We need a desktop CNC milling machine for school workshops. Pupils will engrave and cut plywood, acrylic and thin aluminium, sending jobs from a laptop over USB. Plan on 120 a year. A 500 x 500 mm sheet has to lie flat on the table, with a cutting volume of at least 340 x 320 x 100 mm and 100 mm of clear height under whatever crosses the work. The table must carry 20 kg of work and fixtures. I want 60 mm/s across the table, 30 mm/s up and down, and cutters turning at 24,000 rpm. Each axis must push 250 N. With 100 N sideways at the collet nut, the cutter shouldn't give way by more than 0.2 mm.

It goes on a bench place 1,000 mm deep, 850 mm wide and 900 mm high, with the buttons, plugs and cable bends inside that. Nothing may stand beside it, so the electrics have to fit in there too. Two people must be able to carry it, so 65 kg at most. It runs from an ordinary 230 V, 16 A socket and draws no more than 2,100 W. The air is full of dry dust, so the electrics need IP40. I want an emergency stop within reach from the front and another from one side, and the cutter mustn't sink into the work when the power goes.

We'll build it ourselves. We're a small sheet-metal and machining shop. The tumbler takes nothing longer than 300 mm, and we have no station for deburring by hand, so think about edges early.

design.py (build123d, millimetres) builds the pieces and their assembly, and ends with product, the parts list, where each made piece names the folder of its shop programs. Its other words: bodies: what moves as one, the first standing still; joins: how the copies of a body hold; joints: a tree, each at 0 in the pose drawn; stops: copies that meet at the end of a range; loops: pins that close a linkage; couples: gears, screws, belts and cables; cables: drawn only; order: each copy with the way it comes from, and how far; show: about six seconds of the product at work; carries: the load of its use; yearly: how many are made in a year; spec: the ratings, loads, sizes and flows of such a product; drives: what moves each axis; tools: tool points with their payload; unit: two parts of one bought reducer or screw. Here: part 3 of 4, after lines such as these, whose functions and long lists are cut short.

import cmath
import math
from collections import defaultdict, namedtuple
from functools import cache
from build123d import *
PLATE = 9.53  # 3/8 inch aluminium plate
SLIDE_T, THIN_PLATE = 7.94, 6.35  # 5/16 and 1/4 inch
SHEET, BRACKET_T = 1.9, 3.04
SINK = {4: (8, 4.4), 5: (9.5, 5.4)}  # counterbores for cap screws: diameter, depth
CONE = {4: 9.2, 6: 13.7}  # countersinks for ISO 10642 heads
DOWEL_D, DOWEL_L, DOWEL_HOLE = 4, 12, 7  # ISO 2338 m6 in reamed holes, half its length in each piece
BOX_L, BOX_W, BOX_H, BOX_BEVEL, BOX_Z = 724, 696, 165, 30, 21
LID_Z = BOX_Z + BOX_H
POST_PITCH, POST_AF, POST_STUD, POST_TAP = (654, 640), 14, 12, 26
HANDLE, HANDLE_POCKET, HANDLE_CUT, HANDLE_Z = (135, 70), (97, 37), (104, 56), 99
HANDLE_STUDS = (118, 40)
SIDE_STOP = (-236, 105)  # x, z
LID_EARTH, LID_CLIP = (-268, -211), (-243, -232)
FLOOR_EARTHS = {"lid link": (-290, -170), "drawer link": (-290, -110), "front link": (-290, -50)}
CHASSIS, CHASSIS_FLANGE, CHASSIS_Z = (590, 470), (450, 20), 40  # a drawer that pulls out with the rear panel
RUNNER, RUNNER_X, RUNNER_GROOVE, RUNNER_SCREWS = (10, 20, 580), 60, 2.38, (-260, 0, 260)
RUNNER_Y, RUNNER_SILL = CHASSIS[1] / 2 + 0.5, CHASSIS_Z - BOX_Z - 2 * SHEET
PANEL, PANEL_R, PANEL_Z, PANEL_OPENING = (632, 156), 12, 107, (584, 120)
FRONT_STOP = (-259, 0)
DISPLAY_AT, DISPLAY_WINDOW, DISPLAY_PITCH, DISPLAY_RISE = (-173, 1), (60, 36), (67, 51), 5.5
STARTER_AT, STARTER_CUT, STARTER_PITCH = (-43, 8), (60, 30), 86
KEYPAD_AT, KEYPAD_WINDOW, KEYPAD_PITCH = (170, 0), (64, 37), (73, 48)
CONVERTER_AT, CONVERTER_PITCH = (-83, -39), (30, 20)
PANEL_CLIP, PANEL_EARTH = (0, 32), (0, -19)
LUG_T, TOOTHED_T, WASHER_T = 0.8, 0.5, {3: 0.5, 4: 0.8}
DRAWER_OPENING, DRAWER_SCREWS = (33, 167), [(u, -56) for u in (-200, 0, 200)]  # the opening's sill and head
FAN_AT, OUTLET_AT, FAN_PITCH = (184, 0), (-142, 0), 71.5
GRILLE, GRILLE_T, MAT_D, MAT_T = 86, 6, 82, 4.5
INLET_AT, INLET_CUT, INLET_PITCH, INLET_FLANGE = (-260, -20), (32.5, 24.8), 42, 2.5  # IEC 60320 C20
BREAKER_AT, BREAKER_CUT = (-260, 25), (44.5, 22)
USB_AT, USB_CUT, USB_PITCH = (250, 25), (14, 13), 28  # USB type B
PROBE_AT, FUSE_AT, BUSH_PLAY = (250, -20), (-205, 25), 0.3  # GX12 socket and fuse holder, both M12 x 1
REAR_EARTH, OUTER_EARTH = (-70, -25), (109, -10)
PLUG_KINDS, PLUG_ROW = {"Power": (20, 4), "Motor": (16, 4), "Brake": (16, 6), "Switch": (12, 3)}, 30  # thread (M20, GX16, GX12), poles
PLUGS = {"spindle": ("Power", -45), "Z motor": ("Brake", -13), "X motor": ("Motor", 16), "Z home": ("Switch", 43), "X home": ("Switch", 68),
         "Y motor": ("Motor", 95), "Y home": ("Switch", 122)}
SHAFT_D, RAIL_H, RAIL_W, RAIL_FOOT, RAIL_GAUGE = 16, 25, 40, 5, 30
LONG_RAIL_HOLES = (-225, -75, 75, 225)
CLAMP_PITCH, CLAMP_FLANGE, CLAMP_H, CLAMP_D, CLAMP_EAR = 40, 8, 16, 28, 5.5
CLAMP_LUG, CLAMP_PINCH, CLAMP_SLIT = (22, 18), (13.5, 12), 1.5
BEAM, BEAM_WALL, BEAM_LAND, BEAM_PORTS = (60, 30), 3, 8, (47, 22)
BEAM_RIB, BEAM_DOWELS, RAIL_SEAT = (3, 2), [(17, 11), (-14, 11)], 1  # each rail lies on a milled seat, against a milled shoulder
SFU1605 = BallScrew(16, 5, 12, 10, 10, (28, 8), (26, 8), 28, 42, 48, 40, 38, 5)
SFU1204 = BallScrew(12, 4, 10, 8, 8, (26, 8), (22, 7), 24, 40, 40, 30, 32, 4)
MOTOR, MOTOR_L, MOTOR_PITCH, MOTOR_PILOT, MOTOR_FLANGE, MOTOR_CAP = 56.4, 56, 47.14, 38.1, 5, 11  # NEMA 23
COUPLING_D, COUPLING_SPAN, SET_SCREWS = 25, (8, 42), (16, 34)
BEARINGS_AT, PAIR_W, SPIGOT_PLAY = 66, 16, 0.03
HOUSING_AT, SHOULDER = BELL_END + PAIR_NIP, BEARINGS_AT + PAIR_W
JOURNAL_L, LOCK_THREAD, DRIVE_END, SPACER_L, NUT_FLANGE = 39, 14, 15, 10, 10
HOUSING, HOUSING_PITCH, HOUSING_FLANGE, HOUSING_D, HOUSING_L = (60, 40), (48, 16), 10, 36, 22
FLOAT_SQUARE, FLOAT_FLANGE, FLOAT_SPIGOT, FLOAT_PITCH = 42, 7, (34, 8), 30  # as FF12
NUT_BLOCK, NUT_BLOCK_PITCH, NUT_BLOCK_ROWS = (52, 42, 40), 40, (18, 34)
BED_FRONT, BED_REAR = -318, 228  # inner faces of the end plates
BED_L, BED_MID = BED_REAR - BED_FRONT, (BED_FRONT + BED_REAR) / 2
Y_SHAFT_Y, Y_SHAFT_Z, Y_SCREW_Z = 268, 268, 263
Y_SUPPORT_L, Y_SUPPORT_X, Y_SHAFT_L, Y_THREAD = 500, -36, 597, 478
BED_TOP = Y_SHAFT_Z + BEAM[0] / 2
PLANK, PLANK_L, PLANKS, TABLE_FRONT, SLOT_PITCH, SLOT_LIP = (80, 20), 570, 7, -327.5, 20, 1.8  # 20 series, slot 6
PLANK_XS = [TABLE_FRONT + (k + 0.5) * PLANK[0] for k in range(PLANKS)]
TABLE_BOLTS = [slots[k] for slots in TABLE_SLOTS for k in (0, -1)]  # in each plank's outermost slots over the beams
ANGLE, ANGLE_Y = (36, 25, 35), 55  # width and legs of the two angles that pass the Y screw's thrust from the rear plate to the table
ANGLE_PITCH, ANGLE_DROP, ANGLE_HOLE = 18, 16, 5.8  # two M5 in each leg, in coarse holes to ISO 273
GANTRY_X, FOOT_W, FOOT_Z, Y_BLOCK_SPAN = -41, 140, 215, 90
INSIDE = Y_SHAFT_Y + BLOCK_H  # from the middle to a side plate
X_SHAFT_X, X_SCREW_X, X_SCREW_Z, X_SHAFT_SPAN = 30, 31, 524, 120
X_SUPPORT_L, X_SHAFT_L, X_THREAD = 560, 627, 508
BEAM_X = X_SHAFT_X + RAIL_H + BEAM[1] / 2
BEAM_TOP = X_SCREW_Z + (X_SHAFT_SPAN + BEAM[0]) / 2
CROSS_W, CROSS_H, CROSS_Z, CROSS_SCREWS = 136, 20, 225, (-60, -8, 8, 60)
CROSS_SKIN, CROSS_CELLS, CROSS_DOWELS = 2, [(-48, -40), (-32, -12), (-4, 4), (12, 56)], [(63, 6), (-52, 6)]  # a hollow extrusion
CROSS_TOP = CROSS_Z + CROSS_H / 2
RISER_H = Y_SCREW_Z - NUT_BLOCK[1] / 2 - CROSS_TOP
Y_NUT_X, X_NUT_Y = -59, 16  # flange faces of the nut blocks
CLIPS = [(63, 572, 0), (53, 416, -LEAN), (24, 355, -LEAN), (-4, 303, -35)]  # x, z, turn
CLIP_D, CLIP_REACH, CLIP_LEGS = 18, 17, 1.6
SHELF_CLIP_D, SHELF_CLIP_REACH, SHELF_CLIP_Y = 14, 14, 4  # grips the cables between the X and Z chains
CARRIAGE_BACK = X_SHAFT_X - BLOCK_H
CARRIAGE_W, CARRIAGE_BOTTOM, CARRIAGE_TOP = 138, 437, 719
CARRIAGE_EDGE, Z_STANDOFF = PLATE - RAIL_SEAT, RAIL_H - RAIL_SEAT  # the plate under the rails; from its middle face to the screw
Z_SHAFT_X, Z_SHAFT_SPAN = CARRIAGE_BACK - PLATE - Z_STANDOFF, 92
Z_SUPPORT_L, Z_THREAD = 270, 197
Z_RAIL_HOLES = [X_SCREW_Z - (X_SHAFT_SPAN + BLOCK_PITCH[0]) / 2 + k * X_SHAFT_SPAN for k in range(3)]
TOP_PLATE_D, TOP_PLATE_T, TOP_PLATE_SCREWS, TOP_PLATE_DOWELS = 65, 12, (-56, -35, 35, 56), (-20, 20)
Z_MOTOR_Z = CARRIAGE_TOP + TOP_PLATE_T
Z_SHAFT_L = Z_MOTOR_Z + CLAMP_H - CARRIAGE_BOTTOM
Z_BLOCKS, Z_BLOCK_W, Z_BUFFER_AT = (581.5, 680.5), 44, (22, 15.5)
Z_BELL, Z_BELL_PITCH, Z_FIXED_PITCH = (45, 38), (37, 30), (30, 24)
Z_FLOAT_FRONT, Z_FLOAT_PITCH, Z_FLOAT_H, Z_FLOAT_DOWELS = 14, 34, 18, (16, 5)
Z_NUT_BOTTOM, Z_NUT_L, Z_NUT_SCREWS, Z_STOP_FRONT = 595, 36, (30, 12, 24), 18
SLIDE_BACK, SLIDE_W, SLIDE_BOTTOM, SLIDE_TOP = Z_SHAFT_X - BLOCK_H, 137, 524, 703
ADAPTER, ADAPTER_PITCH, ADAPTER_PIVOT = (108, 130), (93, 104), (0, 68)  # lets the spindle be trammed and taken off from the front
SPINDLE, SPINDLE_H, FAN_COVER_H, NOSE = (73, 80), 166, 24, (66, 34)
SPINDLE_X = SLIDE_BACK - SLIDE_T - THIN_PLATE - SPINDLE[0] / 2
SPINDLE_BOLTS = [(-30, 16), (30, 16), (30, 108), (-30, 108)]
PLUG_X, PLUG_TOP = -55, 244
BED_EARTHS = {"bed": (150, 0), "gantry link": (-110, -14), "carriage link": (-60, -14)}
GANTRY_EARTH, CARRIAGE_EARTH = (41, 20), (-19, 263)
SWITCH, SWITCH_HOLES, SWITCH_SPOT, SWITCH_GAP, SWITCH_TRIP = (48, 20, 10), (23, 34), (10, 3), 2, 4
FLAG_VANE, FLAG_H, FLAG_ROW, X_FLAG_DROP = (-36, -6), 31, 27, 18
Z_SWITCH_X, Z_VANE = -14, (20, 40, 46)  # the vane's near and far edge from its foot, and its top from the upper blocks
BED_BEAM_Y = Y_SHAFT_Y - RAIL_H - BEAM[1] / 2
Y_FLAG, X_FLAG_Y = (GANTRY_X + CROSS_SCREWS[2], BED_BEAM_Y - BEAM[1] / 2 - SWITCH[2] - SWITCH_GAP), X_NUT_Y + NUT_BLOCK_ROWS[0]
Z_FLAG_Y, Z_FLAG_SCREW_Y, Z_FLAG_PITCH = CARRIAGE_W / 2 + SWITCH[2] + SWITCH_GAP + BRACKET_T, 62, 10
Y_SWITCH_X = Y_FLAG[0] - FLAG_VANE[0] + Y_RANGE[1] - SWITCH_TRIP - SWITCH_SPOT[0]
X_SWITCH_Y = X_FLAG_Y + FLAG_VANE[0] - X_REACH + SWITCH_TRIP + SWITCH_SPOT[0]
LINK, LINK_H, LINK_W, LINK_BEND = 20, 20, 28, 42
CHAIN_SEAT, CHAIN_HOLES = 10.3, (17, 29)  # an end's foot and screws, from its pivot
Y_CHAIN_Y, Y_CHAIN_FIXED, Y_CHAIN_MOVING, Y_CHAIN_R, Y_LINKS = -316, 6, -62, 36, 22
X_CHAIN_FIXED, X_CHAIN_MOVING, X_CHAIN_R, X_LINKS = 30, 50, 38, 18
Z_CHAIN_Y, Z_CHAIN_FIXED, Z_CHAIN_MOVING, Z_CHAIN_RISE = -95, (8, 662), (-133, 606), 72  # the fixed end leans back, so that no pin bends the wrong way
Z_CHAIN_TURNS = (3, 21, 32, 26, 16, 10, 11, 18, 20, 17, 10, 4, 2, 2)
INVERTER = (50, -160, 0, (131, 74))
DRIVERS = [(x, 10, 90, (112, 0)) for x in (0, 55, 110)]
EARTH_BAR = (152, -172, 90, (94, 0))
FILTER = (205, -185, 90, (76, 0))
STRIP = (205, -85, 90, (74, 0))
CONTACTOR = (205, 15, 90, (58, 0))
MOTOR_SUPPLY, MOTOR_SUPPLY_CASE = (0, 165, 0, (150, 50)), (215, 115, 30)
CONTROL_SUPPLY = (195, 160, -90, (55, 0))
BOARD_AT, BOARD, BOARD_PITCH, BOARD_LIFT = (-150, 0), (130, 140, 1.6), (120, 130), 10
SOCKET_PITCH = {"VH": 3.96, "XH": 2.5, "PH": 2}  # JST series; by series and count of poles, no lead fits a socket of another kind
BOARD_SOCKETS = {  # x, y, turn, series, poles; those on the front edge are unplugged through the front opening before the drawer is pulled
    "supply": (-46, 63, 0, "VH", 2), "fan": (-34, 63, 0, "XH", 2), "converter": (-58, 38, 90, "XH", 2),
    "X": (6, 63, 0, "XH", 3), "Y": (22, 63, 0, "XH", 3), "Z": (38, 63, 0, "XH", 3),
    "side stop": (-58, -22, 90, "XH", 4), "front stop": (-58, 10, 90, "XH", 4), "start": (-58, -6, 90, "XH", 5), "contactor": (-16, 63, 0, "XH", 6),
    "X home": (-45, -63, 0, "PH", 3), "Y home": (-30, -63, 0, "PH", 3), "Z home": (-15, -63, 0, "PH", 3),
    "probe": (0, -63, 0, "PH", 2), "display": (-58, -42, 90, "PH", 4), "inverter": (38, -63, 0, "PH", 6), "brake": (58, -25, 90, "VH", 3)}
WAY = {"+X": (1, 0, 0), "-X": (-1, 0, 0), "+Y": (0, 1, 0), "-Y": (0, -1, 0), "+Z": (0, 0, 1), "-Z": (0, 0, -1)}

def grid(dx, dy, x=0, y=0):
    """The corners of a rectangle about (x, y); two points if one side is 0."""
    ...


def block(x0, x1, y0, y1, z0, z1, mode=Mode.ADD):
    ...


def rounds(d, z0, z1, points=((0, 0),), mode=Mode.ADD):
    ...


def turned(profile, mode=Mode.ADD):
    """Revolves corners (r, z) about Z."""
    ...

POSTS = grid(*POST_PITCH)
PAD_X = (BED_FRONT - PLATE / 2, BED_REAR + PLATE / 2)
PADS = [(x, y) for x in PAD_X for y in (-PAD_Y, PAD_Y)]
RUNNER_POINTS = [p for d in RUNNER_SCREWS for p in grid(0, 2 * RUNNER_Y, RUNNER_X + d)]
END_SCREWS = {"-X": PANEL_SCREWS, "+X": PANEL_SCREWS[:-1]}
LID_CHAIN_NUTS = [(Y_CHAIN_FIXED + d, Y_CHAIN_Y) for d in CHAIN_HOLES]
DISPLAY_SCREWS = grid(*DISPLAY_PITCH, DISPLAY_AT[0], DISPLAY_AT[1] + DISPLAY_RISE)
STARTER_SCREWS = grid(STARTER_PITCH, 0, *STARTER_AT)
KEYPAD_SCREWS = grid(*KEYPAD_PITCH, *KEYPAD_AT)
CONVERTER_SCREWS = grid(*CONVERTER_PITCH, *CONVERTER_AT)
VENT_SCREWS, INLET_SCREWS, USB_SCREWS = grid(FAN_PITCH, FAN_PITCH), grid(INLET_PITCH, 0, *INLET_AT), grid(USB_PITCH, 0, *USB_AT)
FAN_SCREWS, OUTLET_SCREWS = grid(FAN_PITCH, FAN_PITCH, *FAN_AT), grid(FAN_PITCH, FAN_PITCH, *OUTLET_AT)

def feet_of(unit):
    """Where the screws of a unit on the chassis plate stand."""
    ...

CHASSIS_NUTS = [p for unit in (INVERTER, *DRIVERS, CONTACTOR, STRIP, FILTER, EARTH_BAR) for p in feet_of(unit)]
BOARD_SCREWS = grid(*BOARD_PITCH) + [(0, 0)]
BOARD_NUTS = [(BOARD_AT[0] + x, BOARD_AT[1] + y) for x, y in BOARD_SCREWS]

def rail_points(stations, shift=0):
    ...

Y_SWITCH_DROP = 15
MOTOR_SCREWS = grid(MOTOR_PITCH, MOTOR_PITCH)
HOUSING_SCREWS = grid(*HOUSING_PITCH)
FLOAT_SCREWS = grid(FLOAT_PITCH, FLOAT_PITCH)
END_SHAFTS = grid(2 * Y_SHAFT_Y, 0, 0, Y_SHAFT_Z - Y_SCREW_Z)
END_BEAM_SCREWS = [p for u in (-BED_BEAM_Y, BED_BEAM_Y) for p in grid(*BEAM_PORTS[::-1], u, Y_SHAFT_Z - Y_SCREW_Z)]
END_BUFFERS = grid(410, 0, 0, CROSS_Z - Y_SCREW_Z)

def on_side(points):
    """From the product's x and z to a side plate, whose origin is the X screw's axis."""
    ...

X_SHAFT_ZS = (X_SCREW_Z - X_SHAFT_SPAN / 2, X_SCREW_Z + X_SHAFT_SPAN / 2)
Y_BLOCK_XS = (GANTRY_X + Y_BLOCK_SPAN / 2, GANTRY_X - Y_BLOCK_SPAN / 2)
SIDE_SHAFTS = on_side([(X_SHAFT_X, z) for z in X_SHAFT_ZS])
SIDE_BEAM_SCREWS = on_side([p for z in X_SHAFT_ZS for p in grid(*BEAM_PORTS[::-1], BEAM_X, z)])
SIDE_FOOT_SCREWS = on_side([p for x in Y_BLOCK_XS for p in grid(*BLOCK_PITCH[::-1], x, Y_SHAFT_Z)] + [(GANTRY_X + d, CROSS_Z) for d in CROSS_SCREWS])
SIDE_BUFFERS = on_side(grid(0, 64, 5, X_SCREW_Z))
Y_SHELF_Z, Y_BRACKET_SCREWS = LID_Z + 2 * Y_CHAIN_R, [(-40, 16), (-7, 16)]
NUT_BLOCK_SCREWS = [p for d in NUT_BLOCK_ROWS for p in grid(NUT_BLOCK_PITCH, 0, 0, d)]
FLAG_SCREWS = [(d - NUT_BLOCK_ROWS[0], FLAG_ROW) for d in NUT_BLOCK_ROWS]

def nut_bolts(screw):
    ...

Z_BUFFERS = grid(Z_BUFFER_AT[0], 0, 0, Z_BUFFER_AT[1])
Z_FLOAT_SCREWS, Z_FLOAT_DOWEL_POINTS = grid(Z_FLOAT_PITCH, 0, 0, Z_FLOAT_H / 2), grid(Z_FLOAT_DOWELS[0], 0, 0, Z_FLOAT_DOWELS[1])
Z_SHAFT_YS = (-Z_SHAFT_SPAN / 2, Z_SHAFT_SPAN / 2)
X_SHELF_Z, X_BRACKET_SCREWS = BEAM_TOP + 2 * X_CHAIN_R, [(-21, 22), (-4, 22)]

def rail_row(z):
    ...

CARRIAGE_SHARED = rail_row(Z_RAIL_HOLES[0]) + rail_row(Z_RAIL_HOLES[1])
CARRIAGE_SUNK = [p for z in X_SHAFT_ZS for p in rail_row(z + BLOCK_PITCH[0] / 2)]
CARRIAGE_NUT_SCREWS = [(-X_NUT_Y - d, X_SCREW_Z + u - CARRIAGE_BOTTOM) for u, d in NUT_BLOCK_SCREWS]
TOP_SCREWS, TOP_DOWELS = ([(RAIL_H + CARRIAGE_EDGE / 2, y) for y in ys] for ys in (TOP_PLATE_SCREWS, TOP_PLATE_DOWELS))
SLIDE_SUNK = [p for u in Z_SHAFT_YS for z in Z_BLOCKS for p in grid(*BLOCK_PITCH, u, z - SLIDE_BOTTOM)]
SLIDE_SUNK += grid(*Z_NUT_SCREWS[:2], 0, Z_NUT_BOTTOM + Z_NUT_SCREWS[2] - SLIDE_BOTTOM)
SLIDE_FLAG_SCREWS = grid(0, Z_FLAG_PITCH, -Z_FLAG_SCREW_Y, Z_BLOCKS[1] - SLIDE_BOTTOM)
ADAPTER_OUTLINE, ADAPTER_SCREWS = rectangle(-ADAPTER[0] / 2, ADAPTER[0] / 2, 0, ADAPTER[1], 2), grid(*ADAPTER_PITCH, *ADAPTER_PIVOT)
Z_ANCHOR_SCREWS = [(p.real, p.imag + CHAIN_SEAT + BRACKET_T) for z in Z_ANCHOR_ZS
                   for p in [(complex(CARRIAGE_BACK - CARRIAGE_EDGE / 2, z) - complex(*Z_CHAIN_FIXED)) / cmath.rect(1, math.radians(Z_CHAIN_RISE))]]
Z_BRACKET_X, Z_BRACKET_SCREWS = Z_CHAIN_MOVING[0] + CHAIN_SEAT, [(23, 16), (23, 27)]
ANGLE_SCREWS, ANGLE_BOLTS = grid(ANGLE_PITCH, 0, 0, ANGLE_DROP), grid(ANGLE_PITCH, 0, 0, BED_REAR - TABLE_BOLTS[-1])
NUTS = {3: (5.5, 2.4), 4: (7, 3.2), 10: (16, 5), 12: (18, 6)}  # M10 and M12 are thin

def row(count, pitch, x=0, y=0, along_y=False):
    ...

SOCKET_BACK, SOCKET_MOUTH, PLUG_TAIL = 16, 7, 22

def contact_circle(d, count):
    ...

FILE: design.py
def make_round_plug(d, count, live=False):
    r, length = d / 2, d + PLUG_TAIL
    with BuildPart() as plug:
        turned([(0, -2), (r - 1.5, -2), (r - 1.5, SOCKET_MOUTH + 1), (r, SOCKET_MOUTH + 1), (r, 2.5), (r + 1.5, 2.5), (r + 1.5, 12), (r + 0.5, 12),
                (r + 0.5, length - 8), (r - 2.5, length), (0, length)])
        if live:
            rounds(2, -8, -2, contact_circle(d, count))
        else:
            rounds(1, -2, 6, contact_circle(d, count), Mode.SUBTRACT)
        block(-0.8, 0.8, r - 2.4, r - 1, -2, 6, Mode.SUBTRACT)
    return plug.part


# ---------------------------------------------------------------- putting it together
# Screws, studs and feet that go into metal take medium thread locker; the earth screws go in dry, on toothed washers.

PLACES, BODIES, JOINS = defaultdict(list), defaultdict(list, base=[]), []
UP, DOWN, OVER = (0, 0, 1), (0, 0, -1), Rot(180, 0, 0)


def frame(origin, z="+Z", x="+X"):
    return Location(Plane(origin, WAY[x], WAY[z]))


def point(place, local=(0, 0, 0)):
    return [round(v, 4) for v in (place * Pos(*local)).position]


def direction(place, local):
    return [round(v, 6) for v in ((place * Pos(*local)).position - place.position).normalized()]


def spots(place, points, z=0, turn=Rot(0, 0, 0)):
    return [place * Pos(x, y, z) * turn for x, y in points]


def put(piece, body, place):
    PLACES[piece].append(place)
    BODIES[body].append(last(piece))
    return last(piece)


def last(piece):
    return f"{piece}-{len(PLACES[piece])}"


def fit(piece, body, places, way=UP, travel=30, join=None):
    """Steps that bring in copies of a piece; way is where they come from, in the piece's own axes."""
    steps = defaultdict(list)
    for place in places if isinstance(places, list) else [places]:
        steps[tuple(direction(place, way))].append(put(piece, body, place))
        if join:
            JOINS.append([last(piece), *join])
    return [{"put": names, "from": list(side), "travel": travel} for side, names in steps.items()]


def fit_unit(pieces, body, place, way=UP, travel=40, moving=()):
    """One step for the pieces of a bought unit; moving lists (piece, body, place) for those on another body."""
    names = [put(piece, body, place) for piece in pieces] + [put(*part) for part in moving]
    return [{"put": names, "from": direction(place, way), "travel": travel}]


def aside(name, steps, way, travel):
    return [{"group": name, "steps": steps}, {"put": ["@" + name], "from": list(way), "travel": travel}]


FLOOR, LID, DECK = frame((0, 0, BOX_Z)), frame((0, 0, LID_Z)), frame((0, 0, CHASSIS_Z))
BACK, FASCIA = frame((BOX_L / 2, 0, PANEL_Z), "+X", "+Y"), frame((-BOX_L / 2, 0, PANEL_Z), "-X", "-Y")
STOPS = [FASCIA * Pos(*FRONT_STOP, SHEET), frame((SIDE_STOP[0], -BOX_W / 2, SIDE_STOP[1]), "-Y")]
INLET, BREAKER, FUSE, PROBE = spots(BACK, [INLET_AT, BREAKER_AT, FUSE_AT, PROBE_AT], SHEET)
SOCKETS = {name: BACK * Pos(u, PLUG_ROW, SHEET) for name, (_, u) in PLUGS.items()}
USB, FAN = BACK * Pos(*USB_AT), BACK * Pos(*FAN_AT) * OVER
CORD_PLUG = frame((450, 20, 18.5), "+Y")
CONTROLLER = DECK * Pos(*BOARD_AT, BOARD_LIFT)
FRONT_END, REAR_END = frame((BED_FRONT, 0, Y_SCREW_Z), "-X", "-Y"), frame((BED_REAR, 0, Y_SCREW_Z), "+X", "+Y")
RIGHT_SIDE, LEFT_SIDE = frame((X_SCREW_X, -INSIDE, X_SCREW_Z), "-Y"), frame((X_SCREW_X, INSIDE + PLATE, X_SCREW_Z), "-Y")
CARRIAGE, SLIDE = frame((CARRIAGE_BACK, 0, CARRIAGE_BOTTOM), "-X", "-Y"), frame((SLIDE_BACK, 0, SLIDE_BOTTOM), "-X", "-Y")
HEAD, Z_TOP = frame((SPINDLE_X, 0, SLIDE_BOTTOM)), frame((Z_SHAFT_X, 0, CARRIAGE_TOP))
EARTH_POINTS = {  # a bare face for one lug, which points along its X
    **{name: FLOOR * Pos(*p, SHEET) for name, p in FLOOR_EARTHS.items()},
    **{name: REAR_END * Pos(*p, PLATE) * Rot(0, 0, 180) for name, p in BED_EARTHS.items()},
    "lid": LID * Pos(*LID_EARTH, -SHEET) * OVER * Rot(0, 0, 24), "front": FASCIA * Pos(*PANEL_EARTH) * OVER * Rot(0, 0, -80),
    "rear": BACK * Pos(*REAR_EARTH) * OVER * Rot(0, 0, 180), "outer": BACK * Pos(*OUTER_EARTH, SHEET) * Rot(0, 0, 90),
    "gantry": RIGHT_SIDE * Pos(*GANTRY_EARTH) * OVER * Rot(0, 0, 45), "carriage": CARRIAGE * Pos(*CARRIAGE_EARTH) * OVER}
WIRE_CLIPS = {"lid": LID * Pos(*LID_CLIP, -SHEET) * Rot(0, 0, 66) * OVER, "front": FASCIA * Pos(*PANEL_CLIP) * OVER}
DRIVE = {"Y": frame((BED_REAR + PLATE, 0, Y_SCREW_Z), "-X", "+Y"), "X": frame((X_SCREW_X, -INSIDE - PLATE, X_SCREW_Z), "+Y", "+Z"),
         "Z": frame((Z_SHAFT_X, 0, Z_MOTOR_Z), "-Z", "+Y")}
MOTORS = {axis: DRIVE[axis] * Rot(0, 0, turn) for axis, turn in (("Y", 90), ("X", -135), ("Z", 180))}
SHAFTING = {**DRIVE, "Z": DRIVE["Z"] * Rot(0, 0, 180)}  # slot and set screws look down on Y, to the rear on X and to the front on Z
CARRIER = {"Y": "base", "X": "gantry", "Z": "carriage"}
HOME = {"Y": frame((Y_SWITCH_X, BED_BEAM_Y - BEAM[1] / 2, Y_SHAFT_Z - Y_SWITCH_DROP), "-Y"),
        "X": frame((BEAM_X, X_SWITCH_Y, X_SHAFT_ZS[0] + BEAM[0] / 2), "+Z", "-Y"),
        "Z": frame((Z_SWITCH_X, CARRIAGE_W / 2, CARRIAGE_TOP + TOP_PLATE_T / 2), "+Y", "-X")}
STOP_PIECES = ["Stop body", "Stop disc", "Stop head", "Stop nut", "Stop contacts"]


def on_deck(unit):
    return DECK * Pos(*unit[:2]) * Rot(0, 0, unit[2])


def stop_button(place):
    steps = fit_unit(STOP_PIECES[:3], "base", place) + fit("Stop nut", "base", place, DOWN)
    return steps + fit("Stop contacts", "base", place, DOWN)


LUGS = {}


def earth_screw(name, body="base"):
    """An earth point in plate: the toothed washer lies under the lug, and bites the bare metal."""
    LUGS[name] = EARTH_POINTS[name] * Pos(0, 0, TOOTHED_T)
    return fit("Toothed washer", body, EARTH_POINTS[name]) + fit("Earth lug", body, LUGS[name]) + fit("Button screw M4x10", body, LUGS[name] * Pos(0, 0, LUG_T))


def earth_stud(name):
    """An earth point in sheet: one nut locks the stud on a toothed washer, and a second clamps the lug against the first."""
    place = EARTH_POINTS[name]
    steps = fit("Button screw M4x12", "base", place * Pos(0, 0, -SHEET) * OVER)
    locked = [("Toothed washer", TOOTHED_T), ("Nut M4", NUTS[4][1])]
    for piece, height in [*locked, ("Earth lug", LUG_T), *locked]:
        steps += fit(piece, "base", place)
        place = place * Pos(0, 0, height)
    LUGS[name] = PLACES["Earth lug"][-1]
    return steps


def dowels(host, body, place, points, z, way=UP):
    """Presses dowels into the face at z of the host's last copy; they are a push fit in the piece that goes over them."""
    return fit("Dowel", body, spots(place, points, z - DOWEL_L / 2), way, 15, [last(host), "press"])


def dowelled_bar(piece, body, place, length, points):
    steps = fit(piece, body, place)
    return steps + dowels(piece, body, place, points, length / 2) + dowels(piece, body, place, points, -length / 2, DOWN)


def countersunk(d, length, body, place, points):
    """Screws in the countersinks of a plate's underside."""
    return fit(f"Countersunk screw M{d}x{length}", body, spots(place, points, CONE[d] / 2 - 1.12 * d, OVER))


def home_switch(axis):
    return fit("Home switch", CARRIER[axis], HOME[axis]) + fit("Cap screw M3x12", CARRIER[axis], spots(HOME[axis], [(x, 0) for x in SWITCH_HOLES], SWITCH[2] - 3))


def chassis():
    steps = fit("Chassis plate", "base", DECK * Pos(0, 0, -SHEET))
    pressed = ["Chassis plate-1", "press"]
    steps += fit("Clinch nut M4", "base", spots(DECK, CHASSIS_NUTS, -SHEET, OVER) + spots(BACK, DRAWER_SCREWS, -SHEET, OVER), travel=10, join=pressed)
    steps += fit("Clinch nut M3", "base", spots(DECK, BOARD_NUTS, -SHEET, OVER), travel=10, join=pressed)
    steps += fit_unit(["Motor supply", "Motor supply terminals"], "base", on_deck(MOTOR_SUPPLY))
    steps += fit("Washer M4", "base", spots(DECK, feet_of(MOTOR_SUPPLY), -SHEET, OVER))
    steps += fit("Button screw M4x6", "base", spots(DECK, feet_of(MOTOR_SUPPLY), -SHEET - WASHER_T[4], OVER))
    steps += fit_unit(["Control supply", "Control supply cover"], "base", on_deck(CONTROL_SUPPLY))
    steps += fit("Washer M3", "base", spots(DECK, feet_of(CONTROL_SUPPLY), -SHEET, OVER))  # keeps the screws short of the supply's live parts
    steps += fit("Button screw M3x4", "base", spots(DECK, feet_of(CONTROL_SUPPLY), -SHEET - WASHER_T[3], OVER))
    for unit in DRIVERS:
        steps += fit_unit(["Stepper driver", "Driver terminals"], "base", on_deck(unit))
    for piece, unit in (("Inverter", INVERTER), ("Contactor", CONTACTOR), ("Terminal strip", STRIP), ("Earth bar", EARTH_BAR)):
        steps += fit(piece, "base", on_deck(unit))
    steps += fit_unit(["Mains filter", "Filter terminals"], "base", on_deck(FILTER))
    steps += fit("Button screw M4x8", "base", spots(DECK, CHASSIS_NUTS, 3))
    steps += fit("Board standoff", "base", spots(CONTROLLER, BOARD_SCREWS, -BOARD_LIFT)) + fit("Controller board", "base", CONTROLLER)
    return steps + fit("Button screw M3x6", "base", spots(CONTROLLER, BOARD_SCREWS, BOARD[2]))


def front_panel():
    steps = fit("Front panel", "base", FASCIA) + stop_button(STOPS[0])
    steps += fit("Display", "base", FASCIA * Pos(*DISPLAY_AT), DOWN) + fit("Display converter", "base", FASCIA * Pos(*CONVERTER_AT), DOWN)
    steps += fit("Button screw M3x8", "base", spots(FASCIA, DISPLAY_SCREWS + CONVERTER_SCREWS, SHEET))
    steps += fit_unit(["Keypad", "Keypad keys", "Keypad stop key"], "base", FASCIA * Pos(*KEYPAD_AT), DOWN)
    steps += fit("Button screw M4x10", "base", spots(FASCIA, KEYPAD_SCREWS, SHEET)) + fit("Button screw M4x8", "base", FASCIA * Pos(*PANEL_CLIP, SHEET))
    steps += fit_unit(["Start switch", "Start switch cover"], "base", FASCIA * Pos(*STARTER_AT, SHEET), travel=60)
    steps += fit("Button screw M4x10", "base", spots(FASCIA, STARTER_SCREWS, SHEET + 3))
    steps += fit("Wire clip", "base", WIRE_CLIPS["front"]) + earth_stud("front")
    return steps + fit("Nut M4", "base", spots(FASCIA, STARTER_SCREWS, 0, OVER) + [WIRE_CLIPS["front"] * Pos(0, 0, CLIP_LEGS)])

def rear_panel():
    steps = fit("Rear panel", "base", BACK) + fit_unit(["Fan frame", "Fan rotor"], "base", FAN)
    steps += fit("Nut M4", "base", [FAN * Pos(x, y, 4) * Rot(0, 0, math.degrees(math.atan2(y, x)) - 90) for x, y in VENT_SCREWS], (0, 1, 0), 15)
    for vent in spots(BACK, [FAN_AT, OUTLET_AT], SHEET):  # the fan blows inward, so that no dust is drawn in at the seams
        steps += fit_unit(["Filter grille", "Filter mat"], "base", vent)
    steps += fit("Button screw M4x16", "base", spots(BACK, FAN_SCREWS, SHEET + GRILLE_T))
    steps += fit("Button screw M4x12", "base", spots(BACK, OUTLET_SCREWS, SHEET + GRILLE_T)) + fit("Nut M4", "base", spots(BACK, OUTLET_SCREWS, 0, OVER))
    steps += fit("Mains inlet", "base", INLET, travel=40) + fit("USB socket", "base", USB, DOWN)
    steps += fit("Button screw M3x8", "base", spots(BACK, INLET_SCREWS, SHEET + INLET_FLANGE) + spots(BACK, USB_SCREWS, SHEET))
    steps += fit("Nut M3", "base", spots(BACK, INLET_SCREWS, 0, OVER)) + fit("Main breaker", "base", BREAKER, travel=55, join=["Rear panel-1", "snap"])
    steps += fit("Fuse holder", "base", FUSE, travel=45) + fit("Probe socket", "base", PROBE) + fit("Panel nut M12", "base", [FUSE, PROBE], DOWN, 45)
    for name, (kind, _) in PLUGS.items():
        steps += fit(f"{kind} socket", "base", SOCKETS[name]) + fit(f"Panel nut M{PLUG_KINDS[kind][0]}", "base", SOCKETS[name], DOWN)
    return steps + earth_stud("rear") + earth_stud("outer")


def electrics():
    """The drawer is wired and tested on the bench, and slid in under the finished machine; the front panel is plugged in last."""
    drawer = chassis() + aside("rear panel", rear_panel(), WAY["+X"], 70) + fit("Button screw M4x8", "base", spots(BACK, DRAWER_SCREWS, SHEET))
    steps = aside("drawer", drawer, WAY["+X"], CHASSIS[0] + 20) + fit("Button screw M4x8", "base", spots(BACK, END_SCREWS["+X"], SHEET))
    return steps + aside("front panel", front_panel(), WAY["-X"], 70) + fit("Button screw M4x8", "base", spots(FASCIA, END_SCREWS["-X"], SHEET))


def control_box():
    steps = fit("Base tray", "base", FLOOR)
    weld = ["Base tray-1", "weld"]  # TIG, stitched along the floor and ground flush at the corners
    steps += fit("Right wall", "base", frame((0, -BOX_W / 2, BOX_Z + SHEET)), (0, -1, 0), 60, weld)
    steps += fit("Left wall", "base", frame((0, BOX_W / 2, BOX_Z + SHEET), "+Z", "-X"), (0, -1, 0), 60, weld)
    for x, y in POSTS:
        face_up = x * y > 0
        place = frame((x, y, LID_Z - SHEET - (SHEET if face_up else 0)), "+Z" if face_up else "-Z", "+X" if x > 0 else "-X")
        steps += fit("Corner gusset", "base", place, UP if face_up else DOWN, join=weld)
        JOINS.append([last("Corner gusset"), "Left wall-1" if y > 0 else "Right wall-1", "weld"])
    for end, screws in zip((FASCIA, BACK), END_SCREWS.values()):
        steps += fit("Clinch nut M4", "base", spots(end, screws, -SHEET, OVER), travel=10, join=["Base tray-1", "press"])
    for side, along, inward in ((-1, "+X", "+Y"), (1, "-X", "-Y")):
        steps += fit("Drawer runner", "base", frame((RUNNER_X, side * RUNNER_Y, BOX_Z + SHEET + RUNNER[1] / 2), along, inward), (0, 1, 0), 170)
    steps += fit("Tapping screw", "base", spots(FLOOR, RUNNER_POINTS, 0, OVER))
    for x, y in POSTS:
        steps += fit("Corner post", "base", Pos(x, y, BOX_Z + SHEET), travel=170) + fit_unit(["Foot pad", "Foot stud"], "base", Pos(x, y, 0), DOWN)
    steps += fit("Lid stud", "base", spots(LID, POSTS, POST_STUD - SHEET))  # set to height, with high-strength locker
    for side in ("-Y", "+Y"):
        place = frame((0, WAY[side][1] * BOX_W / 2, HANDLE_Z), side)
        steps += fit("Handle", "base", place) + fit("Washer M4", "base", spots(place, grid(*HANDLE_STUDS), -SHEET, OVER))
        steps += fit("Nut M4", "base", spots(place, grid(*HANDLE_STUDS), -SHEET - WASHER_T[4], OVER))
    return steps + stop_button(STOPS[1]) + [step for name in FLOOR_EARTHS for step in earth_stud(name)]


def bearing(name, axis, place, way):
    return fit_unit([f"{name} outer ring"], CARRIER[axis], place, way, 25, [(f"{name} inner ring", f"{axis} screw", place)])


def screw_and_nut(axis, screw, thread, nut, rider):
    at, turning = SHAFTING[axis], f"{axis} screw"
    steps = fit_unit([f"{axis} ball screw"], turning, at * Pos(0, 0, SHOULDER), UP, 80, [(f"{axis} ball nut", rider, nut)])
    if axis == "Z":
        under = nut * Pos(0, 0, -NUT_FLANGE - THIN_PLATE)
        steps += fit("Z nut block", rider, nut, travel=130) + fit("Z buffer", rider, spots(nut, Z_BUFFERS, Z_NUT_L))
        steps += fit("Z stop plate", rider, under, DOWN, 160) + countersunk(screw.bolt, 25, rider, under, nut_bolts(screw))
    else:
        steps += fit("Nut block", rider, nut, travel=330) + fit(f"Cap screw M{screw.bolt}x20", rider, spots(nut, nut_bolts(screw), -NUT_FLANGE, OVER))
    steps += bearing("Bearing 608" if axis == "Z" else "Bearing 6000", axis, at * Pos(0, 0, SHOULDER + thread), UP)
    return steps + fit(f"Circlip {screw.tail}", turning, at * Pos(0, 0, SHOULDER + thread + screw.floating[1]), travel=10)


def screw_unit(axis, screw, thread, nut, rider):
    """A ball screw with its bell housing, bearings, coupling and nut block: built on the bench, and spigoted into the motor's plate."""
    at, body, turning = SHAFTING[axis], CARRIER[axis], f"{axis} screw"
    housing, bell, spacer, coupling, fixed = (("Z fixed block", "Z bell housing", "Z journal spacer", "Z coupling", "Bearing 7000") if axis == "Z" else
                                              ("Fixed housing", "Bell housing", "Journal spacer", "Coupling", "Bearing 7001"))
    steps = fit(housing, body, DRIVE[axis] * Pos(0, 0, HOUSING_AT))
    for z in (screw.fixed[1], 0):
        steps += bearing(fixed, axis, at * Pos(0, 0, BEARINGS_AT + z), DOWN)
    steps += fit(bell, body, at, DOWN)
    if axis == "Z":
        steps += fit("Cap screw M4x30", body, spots(at, grid(*Z_FIXED_PITCH), HOUSING_AT + HOUSING_L - SINK[4][1]), travel=40)
    else:
        steps += fit("Cap screw M4x20", body, spots(at, HOUSING_SCREWS, HOUSING_AT + HOUSING_FLANGE))
    steps += aside(f"{axis} screw and nut", screw_and_nut(axis, screw, thread, nut, rider), direction(at, UP), 70)
    steps += fit(spacer, turning, at * Pos(0, 0, BEARINGS_AT - SPACER_L), DOWN, 70)
    for k in range(2):  # the first nut preloads the bearings, the second jams it; a socket reaches both through the bell
        steps += fit(f"Lock nut M{screw.journal}", turning, at * Pos(0, 0, BEARINGS_AT - SPACER_L - k * NUTS[screw.journal][1]) * OVER, travel=60)
    steps += fit(coupling, turning, at, DOWN, 50) + fit("Set screw", turning, at * frame((0, screw.drive / 2 + 7.5, SET_SCREWS[1]), "+Y"))
    screws = spots(at, grid(*Z_BELL_PITCH) if axis == "Z" else HOUSING_SCREWS, SINK[4][1], OVER)
    return aside(f"{axis} screw", steps, direction(at, UP), 40) + fit("Cap screw M4x16", body, screws)


def motor(axis):
    body, turning, kind = CARRIER[axis], f"{axis} screw", "Brake motor" if axis == "Z" else "Stepper"
    steps = fit_unit([f"{kind} flange", f"{kind} stator", f"{kind} cap"], body, MOTORS[axis], DOWN, 30, [(f"{kind} rotor", turning, SHAFTING[axis])])
    steps += fit("Cap screw M5x12", body, spots(MOTORS[axis], MOTOR_SCREWS, -MOTOR_FLANGE, OVER), travel=65)
    return steps + fit("Set screw", turning, SHAFTING[axis] * frame((0, 11.5, SET_SCREWS[0]), "+Y"))


def shaft_clamp(body, place, shaft):
    steps = fit("Shaft clamp", body, place, join=[shaft, "clamp"]) + fit("Cap screw M5x16", body, spots(place, grid(CLAMP_PITCH, 0), CLAMP_FLANGE))
    return steps + fit("Cap screw M4x20", body, place * frame((-CLAMP_LUG[0] / 2, *CLAMP_PINCH), "-X", "+Y"))


def guide_block(body, place, travel):
    return fit_unit(["Guide block", "Guide bush"], body, place, UP, travel)


def long_rail(axis, place, shaft):
    body = CARRIER[axis]
    steps = fit_unit([f"{axis} rail support"], body, place, (0, 1, 0), 30, [(f"{axis} rail shaft", body, shaft)])
    return steps + fit("Cap screw M5x12", body, [place * frame((x, RAIL_FOOT - RAIL_H, z), "+Y") for x, z in rail_points(LONG_RAIL_HOLES)])


def bed():
    steps = fit("Rear plate", "base", REAR_END) + fit("Buffer", "base", spots(REAR_END, END_BUFFERS, 0, OVER))
    for piece, side, along, top in (("Right bed beam", -1, "-X", "+Z"), ("Left bed beam", 1, "+X", "-Z")):
        line = [frame((x, side * Y_SHAFT_Y, Y_SHAFT_Z), "+X", top) for x in (Y_SUPPORT_X, BED_MID, *Y_BLOCK_XS[::-1])]
        guide = dowelled_bar(piece, "base", frame((BED_MID, side * BED_BEAM_Y, Y_SHAFT_Z), along, "-Z"), BED_L, BEAM_DOWELS)
        guide += long_rail("Y", *line[:2]) + guide_block("gantry", line[2], 380) + guide_block("gantry", line[3], 290)
        steps += aside(piece, guide, WAY["-X"], 40)
    steps += fit("Button screw M5x20", "base", spots(REAR_END, END_BEAM_SCREWS, PLATE)) + home_switch("Y")
    angles = [frame((BED_REAR, y, BED_TOP), "-X", "+Y") for y in (-ANGLE_Y, ANGLE_Y)]  # set against a straightedge across the beams
    steps += fit("Table angle", "base", angles) + fit("Cap screw M5x12", "base", [p for angle in angles for p in spots(angle, ANGLE_SCREWS, BRACKET_T)])
    steps += screw_unit("Y", SFU1605, Y_THREAD, frame((Y_NUT_X, 0, Y_SCREW_Z), "-X", "-Y"), "gantry")
    steps += fit("Front plate", "base", FRONT_END, travel=40) + fit("Buffer", "base", spots(FRONT_END, END_BUFFERS, 0, OVER))
    steps += fit("Button screw M5x20", "base", spots(FRONT_END, END_BEAM_SCREWS, PLATE))
    steps += fit("Floating housing", "base", FRONT_END * Pos(0, 0, PLATE)) + fit("Cap screw M4x16", "base", spots(FRONT_END, FLOAT_SCREWS, PLATE + FLOAT_FLANGE))
    for end, shafts in ((FRONT_END, (2, 1)), (REAR_END, (1, 2))):
        for centre, turn, k in zip(END_SHAFTS, (-90, 90), shafts):
            steps += shaft_clamp("base", end * Pos(*centre, PLATE) * Rot(0, 0, turn), f"Y rail shaft-{k}")
    steps += motor("Y") + [step for name in BED_EARTHS for step in earth_screw(name)]
    bolts = spots(Pos(0, 0, BED_TOP), [p for x in TABLE_BOLTS for p in grid(0, 2 * BED_BEAM_Y, x)], 0, Rot(0, 0, 90) * OVER)
    ties = spots(Pos(0, 0, BED_TOP), [p for y in (-ANGLE_Y, ANGLE_Y) for p in grid(0, ANGLE_PITCH, TABLE_BOLTS[-1], y)], 0, Rot(0, 0, 90) * OVER)
    steps += fit("Cap screw M5x8", "base", [place * Pos(0, 0, BEAM_WALL) for place in bolts] + [place * Pos(0, 0, BRACKET_T) for place in ties], travel=70)
    steps += fit("Hammer nut", "base", [place * Pos(0, 0, -SLOT_LIP) for place in bolts + ties], DOWN)
    flag = frame((*Y_FLAG, CROSS_TOP), "+Z", "-X")
    member = dowelled_bar("Crossmember", "gantry", frame((GANTRY_X, 0, CROSS_Z), "-Y"), 2 * INSIDE, CROSS_DOWELS)
    member += fit("Home flag", "gantry", flag) + fit("Button screw M3x8", "gantry", spots(flag, FLAG_SCREWS, BRACKET_T))
    riser = frame((Y_NUT_X, 0, CROSS_TOP), "+Z", "+Y")
    steps += aside("crossmember", member + fit("Nut riser", "gantry", riser), DOWN, 60)
    steps += fit("Cap screw M5x60", "gantry", spots(riser, NUT_BLOCK_SCREWS, RISER_H + NUT_BLOCK[1]), travel=70)
    for x in PLANK_XS:  # each slides on over its loose nuts, and is tightened from below with the crossmember run aside
        steps += fit("Table plank", "base", frame((x, 0, BED_TOP + PLANK[1] / 2), "-Y"), travel=PLANK_L)
    return steps


def lid():
    steps = fit("Lid", "base", LID * Pos(0, 0, -SHEET))
    for piece, x in zip(("Front stiffener", "Rear stiffener"), PAD_X):
        steps += fit(piece, "base", LID * Pos(x, 0, -SHEET) * OVER, join=["Lid-1", "weld"])  # TIG, stitched along both heels
    steps += fit("Clinch nut M3", "base", spots(LID, LID_CHAIN_NUTS, -SHEET, OVER), join=["Lid-1", "press"])
    steps += fit("Button screw M4x8", "base", LID * Pos(*LID_CLIP)) + earth_stud("lid")
    steps += fit("Wire clip", "base", WIRE_CLIPS["lid"]) + fit("Nut M4", "base", WIRE_CLIPS["lid"] * Pos(0, 0, CLIP_LEGS))
    steps += fit("Bed pad", "base", spots(LID, PADS)) + aside("bed", bed(), UP, 60)
    return steps + fit("Cap screw M5x25", "base", spots(LID, PADS, -2 * SHEET, OVER))


def gantry():
    steps = fit("Right side plate", "gantry", RIGHT_SIDE) + fit("Button screw M5x20", "gantry", spots(RIGHT_SIDE, SIDE_FOOT_SCREWS, PLATE))
    steps += fit("Buffer", "gantry", spots(RIGHT_SIDE, SIDE_BUFFERS, 0, OVER)) + earth_screw("gantry", "gantry")
    for z in X_SHAFT_ZS:
        rail = frame((X_SHAFT_X, 0, z), "+Y", "-Z")
        guide = dowelled_bar("Gantry beam", "gantry", frame((BEAM_X, 0, z), "+Y", "-Z"), 2 * INSIDE, BEAM_DOWELS) + long_rail("X", rail, rail)
        for y in Z_SHAFT_YS:
            guide += guide_block("carriage", rail * Pos(0, 0, y), 350 - y)
        steps += aside(last("Gantry beam"), guide + (home_switch("X") if z < X_SCREW_Z else []), WAY["+Y"], 40)
    steps += fit("Button screw M5x20", "gantry", spots(RIGHT_SIDE, SIDE_BEAM_SCREWS, PLATE))
    steps += screw_unit("X", SFU1605, X_THREAD, frame((X_SCREW_X, X_NUT_Y, X_SCREW_Z), "+Y", "+Z"), "carriage")
    flag = frame((X_SCREW_X + NUT_BLOCK[1] / 2, X_FLAG_Y, X_SCREW_Z - X_FLAG_DROP), "+X", "+Y")
    steps += fit("Home flag", "carriage", flag, travel=45) + fit("Button screw M3x8", "carriage", spots(flag, FLAG_SCREWS, BRACKET_T))
    steps += fit("Left side plate", "gantry", LEFT_SIDE, DOWN, 40) + fit("Button screw M5x20", "gantry", spots(LEFT_SIDE, SIDE_FOOT_SCREWS + SIDE_BEAM_SCREWS, 0, OVER))
    steps += fit("Buffer", "gantry", spots(LEFT_SIDE, SIDE_BUFFERS, PLATE))
    steps += fit("Floating housing", "gantry", LEFT_SIDE * OVER) + fit("Cap screw M4x16", "gantry", spots(LEFT_SIDE, FLOAT_SCREWS, -FLOAT_FLANGE, OVER))
    for k, centre in enumerate(SIDE_SHAFTS):
        for place in (RIGHT_SIDE * Pos(*centre, PLATE), LEFT_SIDE * Pos(*centre) * Rot(0, 180, 0)):
            steps += shaft_clamp("gantry", place, f"X rail shaft-{k + 1}")
    return steps + motor("X")


def z_rail_place(y, z):
    return frame((Z_SHAFT_X, y, z), "+Z", "+Y")


def carriage():
    steps = fit("Carriage plate", "carriage", CARRIAGE) + dowels("Carriage plate", "carriage", CARRIAGE, Z_FLOAT_DOWEL_POINTS, PLATE)
    steps = aside("carriage plate", steps + dowels("Carriage plate", "carriage", Z_TOP, TOP_DOWELS, 0), WAY["-X"], 30)
    steps += fit("Cap screw M5x12", "carriage", spots(CARRIAGE, CARRIAGE_SUNK, CARRIAGE_EDGE - SINK[5][1]))
    steps += fit("Cap screw M5x50", "carriage", spots(CARRIAGE, CARRIAGE_NUT_SCREWS, -NUT_BLOCK[1], OVER), travel=60)  # from the rear, between the beams
    for y in Z_SHAFT_YS:
        shaft = ("Z rail shaft", "carriage", z_rail_place(y, CARRIAGE_BOTTOM + Z_SHAFT_L / 2))
        steps += fit_unit(["Z rail support"], "carriage", z_rail_place(y, CARRIAGE_BOTTOM + Z_SUPPORT_L / 2), (0, 1, 0), 30, [shaft])
    steps += fit("Cap screw M5x25", "carriage", spots(CARRIAGE, CARRIAGE_SHARED, CARRIAGE_EDGE + RAIL_FOOT))
    steps += fit("Cap screw M5x12", "carriage", spots(CARRIAGE, rail_row(Z_RAIL_HOLES[2]), CARRIAGE_EDGE + RAIL_FOOT))
    for place in [z_rail_place(y, z) for y in Z_SHAFT_YS for z in Z_BLOCKS]:
        steps += guide_block("slide", place, 200)
    foot = frame((Z_SHAFT_X, 0, CARRIAGE_BOTTOM), "+Z", "-Y")
    steps += fit("Z floating block", "carriage", foot, (0, -1, 0), 50) + fit("Z buffer", "carriage", spots(foot, Z_BUFFERS, Z_FLOAT_H))
    steps += fit("Cap screw M5x50", "carriage", spots(CARRIAGE, Z_FLOAT_SCREWS, PLATE + Z_STANDOFF + Z_FLOAT_FRONT), travel=60)
    drive = fit("Z motor plate", "carriage", Z_TOP) + screw_unit("Z", SFU1204, Z_THREAD, frame((Z_SHAFT_X, 0, Z_NUT_BOTTOM), "+Z", "-Y"), "slide")
    steps += aside("Z drive", drive, UP, 320) + fit("Cap screw M5x20", "carriage", spots(Z_TOP, TOP_SCREWS, TOP_PLATE_T))
    for k, (y, turn) in enumerate(zip(Z_SHAFT_YS, (180, 0))):
        steps += shaft_clamp("carriage", Z_TOP * Pos(0, y, TOP_PLATE_T) * Rot(0, 0, turn), f"Z rail shaft-{k + 1}")
    return steps + motor("Z") + home_switch("Z") + earth_screw("carriage", "carriage")


def slide():
    """The plate is tightened with its blocks and nut on their rails and screw; only then does the spindle go on, by its adapter."""
    steps = fit("Spindle plate", "slide", SLIDE) + dowels("Spindle plate", "slide", SLIDE, [ADAPTER_PIVOT], SLIDE_T)
    steps = aside("spindle plate", steps, WAY["-X"], 30) + fit("Cap screw M5x12", "slide", spots(SLIDE, SLIDE_SUNK, SLIDE_T - SINK[5][1]))
    face = SLIDE * Pos(0, 0, SLIDE_T)
    steps += fit("Z flag", "slide", frame((SLIDE_BACK - SLIDE_T - BRACKET_T, Z_FLAG_Y, Z_BLOCKS[1]), "-Y", "-Z"), DOWN)
    steps += fit("Button screw M3x8", "slide", spots(face, SLIDE_FLAG_SCREWS, BRACKET_T))
    head = fit_unit(["Spindle body", "Spindle fan cover", "Spindle nose", "Spindle socket", "Spindle socket lever"], "slide", HEAD, WAY["-X"], 40, [("Spindle rotor", "rotor", HEAD)])
    head += fit("Spindle adapter", "slide", face, DOWN) + countersunk(6, 16, "slide", face, SPINDLE_BOLTS)
    steps += aside("spindle", head, WAY["-X"], 40) + fit("Button screw M6x16", "slide", spots(face, ADAPTER_SCREWS, THIN_PLATE))
    holder = frame((Z_BRACKET_X, -SPINDLE[1] / 2, Z_CHAIN_MOVING[1]), "-Y", "-Z")
    steps += fit("Spindle bracket", "slide", holder) + fit("Button screw M4x8", "slide", spots(holder, Z_BRACKET_SCREWS, BRACKET_T))
    steps += fit("Collet", "rotor", HEAD, DOWN, 40) + fit("Collet nut", "rotor", HEAD, DOWN)
    return steps + fit("Cutter", "rotor", HEAD, DOWN, join=["Collet-1", "clamp"])  # the nut closes the slit collet in its cone, with no screw across the slit


# Drag chains. Each lies in the XY plane of its frame, and bends counter-clockwise from its fixed end.


def rolling_chain(links, radius, end):
    """The pins of a chain that runs out along X from the origin, turns back through a half circle, and ends at x = end."""
    def path(s, run):
        turn = min(max(s - run, 0) / radius, math.pi)
        return min(s, run) + radius * math.sin(turn) - max(s - run - math.pi * radius, 0), radius * (1 - math.cos(turn))

    run = (links * LINK - math.pi * radius + end) / 2
    for _ in range(8):
        s, pins = 0, [(0, 0)]
        for _ in range(links):
            s += LINK
            for _ in range(4):
                s += LINK - math.dist(pins[-1], path(s, run))
            pins.append(path(s, run))
        run += (end - pins[-1][0]) / 2
    return pins


@cache
def arched_chain(lift):
    """The pins of the Z chain. Each gives way to the pull at the moving end, between its own stops, until that end is reached."""
    goal, turns = complex(*Z_CHAIN_MOVING) - complex(*Z_CHAIN_FIXED) + 1j * lift, Z_CHAIN_TURNS
    for _ in range(5000):
        heading, pins = Z_CHAIN_RISE, [0j]
        for turn in turns:
            heading += turn
            pins.append(pins[-1] + cmath.rect(LINK, math.radians(heading)))
        pull = goal - pins[-1]
        if abs(pull) < 1e-4:
            break
        turns = [min(max(turn + ((pins[-1] - pin).conjugate() * pull).imag / 4000, 0), LINK_BEND - 3) for turn, pin in zip(turns, pins)]
    return [(p.real, p.imag) for p in pins]


Chain = namedtuple("Chain", "frame pins moving ends")
CHAINS = {
    "Y": Chain(frame((Y_CHAIN_FIXED, Y_CHAIN_Y, LID_Z + CHAIN_SEAT), "+Y", "-X"),
               lambda y: rolling_chain(Y_LINKS, Y_CHAIN_R, Y_CHAIN_FIXED - Y_CHAIN_MOVING - y), "gantry", (0, 180)),
    "X": Chain(frame((BEAM_X, X_CHAIN_FIXED, BEAM_TOP + CHAIN_SEAT), "+X", "+Y"),
               lambda x: rolling_chain(X_LINKS, X_CHAIN_R, X_CHAIN_MOVING - X_CHAIN_FIXED - x), "carriage", (0, 180)),
    "Z": Chain(frame((Z_CHAIN_FIXED[0], Z_CHAIN_Y, Z_CHAIN_FIXED[1]), "-Y"), arched_chain, "slide", (Z_CHAIN_RISE, 270)),
}
CHAIN_BRACKETS = {
    "Y": ("Gantry bracket", "gantry", frame((Y_CHAIN_MOVING, -INSIDE - PLATE, Y_SHELF_Z), "-Y", "-X"), Y_BRACKET_SCREWS),
    "X": ("Carriage bracket", "carriage", frame((CARRIAGE_BACK, 0, X_SHELF_Z), "+X", "-Y"), X_BRACKET_SCREWS),
    "Z": ("Z chain bracket", "carriage",
          frame((Z_CHAIN_FIXED[0], -CARRIAGE_W / 2, Z_CHAIN_FIXED[1]), "-Y") * Rot(0, 0, Z_CHAIN_RISE) * Pos(0, -CHAIN_SEAT - BRACKET_T), Z_ANCHOR_SCREWS),
}


def headings(axis, value=0):
    pins = CHAINS[axis].pins(value)
    return [(math.degrees(math.atan2(b[1] - a[1], b[0] - a[0])) + 10) % 360 - 10 for a, b in zip(pins, pins[1:])]


def bends(axis, value=0):
    """The angle at the pin before each link."""
    ways = [CHAINS[axis].ends[0], *headings(axis, value)]
    return [b - a for a, b in zip(ways, ways[1:])]


def chain_members(axis):
    """Body and place of the fixed end, of each link and of the moving end."""
    chain, ways = CHAINS[axis], headings(axis)
    bodies = [CARRIER[axis], *[f"{axis} link {k + 1}" for k in range(len(ways))], chain.moving]
    return [(body, chain.frame * Pos(*pin) * Rot(0, 0, way) * Rot(-90, 0, 0))
            for body, pin, way in zip(bodies, [(0, 0), *chain.pins(0)], [chain.ends[0], *ways, chain.ends[1]])]


def drag_chain(axis):
    members = chain_members(axis)
    (fixed, start), (moving, end) = members[0], members[-1]
    piece, body, place, screws = CHAIN_BRACKETS[axis]
    holder = fit(piece, body, place) + fit(f"Button screw M4x{10 if axis == 'Z' else 8}", body, spots(place, screws, BRACKET_T))
    anchor = fit("Chain pin end", fixed, start) + fit(f"Button screw M3x{8 if axis == 'Y' else 6}", fixed, spots(start, [(-d, 0) for d in CHAIN_HOLES], 2 - CHAIN_SEAT))
    steps = holder + anchor if body == fixed else anchor + holder
    steps += fit("Chain eye end", moving, end, DOWN) + fit("Button screw M3x6", moving, spots(end, [(d, 0) for d in CHAIN_HOLES], CHAIN_SEAT - 2, OVER))
    return steps + [{"put": [put("Chain link", body, place)], "in_place": "opened"} for body, place in members[1:-1]]  # the cheeks spring over the pins


def chain_joints(axis):
    members, normal = chain_members(axis), direction(CHAINS[axis].frame, UP)
    return [{"name": body, "type": "hinge", "on": before, "moves": body, "at": point(place), "axis": normal, "limp": True, "range": [-bend, LINK_BEND - bend]}
            for (before, _), (body, place), bend in zip(members, members[1:], bends(axis))]


def chain_loop(axis):
    (link, _), (body, place) = chain_members(axis)[-2:]
    return {"between": [link, body], "at": point(place), "axis": direction(CHAINS[axis].frame, UP)}


# The cable bundle. A station is a frame whose Y runs along the bundle, toward the control box.


def station(at, along, across):
    return Location(Plane(at, Vector(along).cross(Vector(across).cross(Vector(along))), Vector(across).cross(Vector(along))))


CLIP_PLACES = [RIGHT_SIDE * Pos(u, v, PLATE) * Rot(0, 0, turn) for u, v, turn in on_side(CLIPS)]
SHELF_CLIP = frame((BEAM_X - SHELF_CLIP_REACH, SHELF_CLIP_Y, X_SHELF_Z))
BUNDLE_Y = -INSIDE - PLATE - CLIP_D / 2 - 1.1
TOP_TIES = [station((BEAM_X, y, BEAM_TOP + CHAIN_SEAT), WAY["-Y"], WAY["-X"]) for y in (-70, -155, -230)]
LID_TIES = [station((x, -295, LID_Z + CHAIN_SEAT), WAY["+X"], WAY["-Y"]) for x in (147, 218)]
BEND_TIE = station((276, -296, 222), (0.7, 0.3, 0.6), WAY["-Y"])


def harness():
    steps = drag_chain("Y") + drag_chain("X") + drag_chain("Z")
    steps += fit("Bundle clip", "gantry", CLIP_PLACES) + fit("Cap screw M5x10", "gantry", [place * Pos(0, 0, CLIP_LEGS) for place in CLIP_PLACES])
    steps += fit("Shelf clip", "carriage", SHELF_CLIP) + fit("Button screw M4x6", "carriage", SHELF_CLIP * Pos(0, 0, CLIP_LEGS))
    steps += fit("Tie mount", "gantry", TOP_TIES, join=["Gantry beam-2", "glue"])
    steps += fit("Tie mount", "base", LID_TIES, join=["Lid-1", "glue"]) + fit("Cable tie", "base", BEND_TIE)
    steps += fit_unit(["Spindle plug", "Spindle plug gland"], "slide", HEAD)
    steps += fit("Plug tie", "slide", HEAD * Pos(PLUG_X, 0, 220) * Rot(0, 0, -113), join=["Spindle plug gland-1", "tie"])
    for name, (kind, _) in PLUGS.items():
        steps += fit(f"{kind} plug", "base", SOCKETS[name])
    steps += fit("Cord connector", "base", INLET, join=["Mains inlet-1", "press"])  # a push fit that a hand pulls out
    JOINS.append(["Spindle plug-1", "Spindle socket-1", "press"])  # pushed in by hand and latched by the socket's lever
    return steps + fit("Cord plug", "base", CORD_PLUG)


ORDER = control_box() + aside("lid", lid(), UP, 60)
ORDER += fit("Lid washer", "base", spots(LID, POSTS)) + fit("Dome nut", "base", spots(LID, POSTS, 2)) + gantry() + carriage() + slide() + electrics() + harness()

# ---------------------------------------------------------------- cables


def chain_stations(axis, twist):
    members = chain_members(axis)
    middles = [-20] + [LINK / 2] * (len(members) - 2) + [20]
    return [(body, place * Pos(x, 0, 0) * Rot(0, 0, 90) * Rot(0, twist, 0)) for (body, place), x in zip(members, middles)][::-1]


def clip_station(k, twist):
    return "gantry", CLIP_PLACES[k] * Pos(CLIP_REACH, 0, CLIP_D / 2 + 1.1) * Rot(0, 0, 180) * Rot(0, twist, 0)


UPPER_RUN = chain_stations("X", 0) + [("gantry", place) for place in TOP_TIES] + [
    ("gantry", station((76, -283, 633), WAY["-Y"], WAY["-X"])), ("gantry", station((80, BUNDLE_Y - 4, 603), DOWN, WAY["-X"])), clip_station(0, 0)]

LOWER_RUN = [("gantry", station((78, BUNDLE_Y - 2, 455), DOWN, WAY["-X"])), clip_station(1, 0), clip_station(2, 30), clip_station(3, 70),
             *chain_stations("Y", 0), *[("base", place) for place in (*LID_TIES, BEND_TIE)],
             ("base", station((292, -256, 248), (0.1, 1, 0.3), WAY["+X"])), ("base", station((300, -184, 256), WAY["+Y"], WAY["+X"]))]
CLIPPED = [("carriage", SHELF_CLIP * Pos(SHELF_CLIP_REACH, 0, SHELF_CLIP_D / 2 + 1.1))]


def strand(stations, across, up):
    return [[body, point(place, (across, 0, up)), direction(place, (0, 1, 0))] for body, place in stations]


def terminal(place, local, out=UP, body="base"):
    return [body, point(place, local), direction(place, out)]


def cable(d, colour, start, *rest):
    """From one terminal to another; a bare point between them belongs to the base, and takes its direction from its neighbours."""
    way = [start, *[p if isinstance(p[0], str) else ["base", p] for p in rest[:-1]], [*rest[-1][:2], [-v for v in rest[-1][2]]]]
    for before, here, after in zip(way, way[1:], way[2:]):
        if len(here) == 2:
            here.append(tuple(((Vector(here[1]) - Vector(before[1])).normalized() + (Vector(after[1]) - Vector(here[1])).normalized()).normalized()))
    return {"d": d, "finish": f"{colour} plastic", "through": way}


def jumper(d, colour, start, end, height):
    """A wire that arches between two terminals."""
    return cable(d, colour, start, ((start[1][0] + end[1][0]) / 2, (start[1][1] + end[1][1]) / 2, height), end)


def socket(name, pole=None):
    """A JST socket of the board: its middle, or one of its poles."""
    x, y, turn, series, count = BOARD_SOCKETS[name]
    return terminal(CONTROLLER, (*((x, y) if pole is None else row(count, SOCKET_PITCH[series], x, y, bool(turn))[pole]), BOARD[2]))


def to_plug(name):
    """Over the lid's rear edge, and round into the lead's plug."""
    kind, u = PLUGS[name]
    tail = terminal(SOCKETS[name], (0, 0, PLUG_KINDS[kind][0] + PLUG_TAIL))
    x, _, z = tail[1]
    return [["base", (BOX_L / 2 + 10, u, LID_Z + 14), (1, 0, -0.25)], ["base", (x + 26, u, z + 26), DOWN], tail]


def behind_plug(name):
    return terminal(SOCKETS[name], (0, 0, -12), DOWN)


def motor_lead(axis):
    return terminal(MOTORS[axis], (0, -MOTOR / 2 - 3, 6 - MOTOR_L), WAY["-Y"], CARRIER[axis])


def switch_lead(axis):
    return terminal(HOME[axis], (SWITCH[0], SWITCH_SPOT[1], SWITCH[2] / 2), WAY["+X"], CARRIER[axis])


def driver_pole(axis, x):
    return terminal(on_deck(DRIVERS["XYZ".index(axis)]), (x, -2, 78))


def poles(unit, points, z):
    return [terminal(on_deck(unit), (x, y, z)) for x, y in points]


def earth_lead(name, body="base"):
    return terminal(LUGS[name], (19, 0, 2.3), WAY["+X"], body)
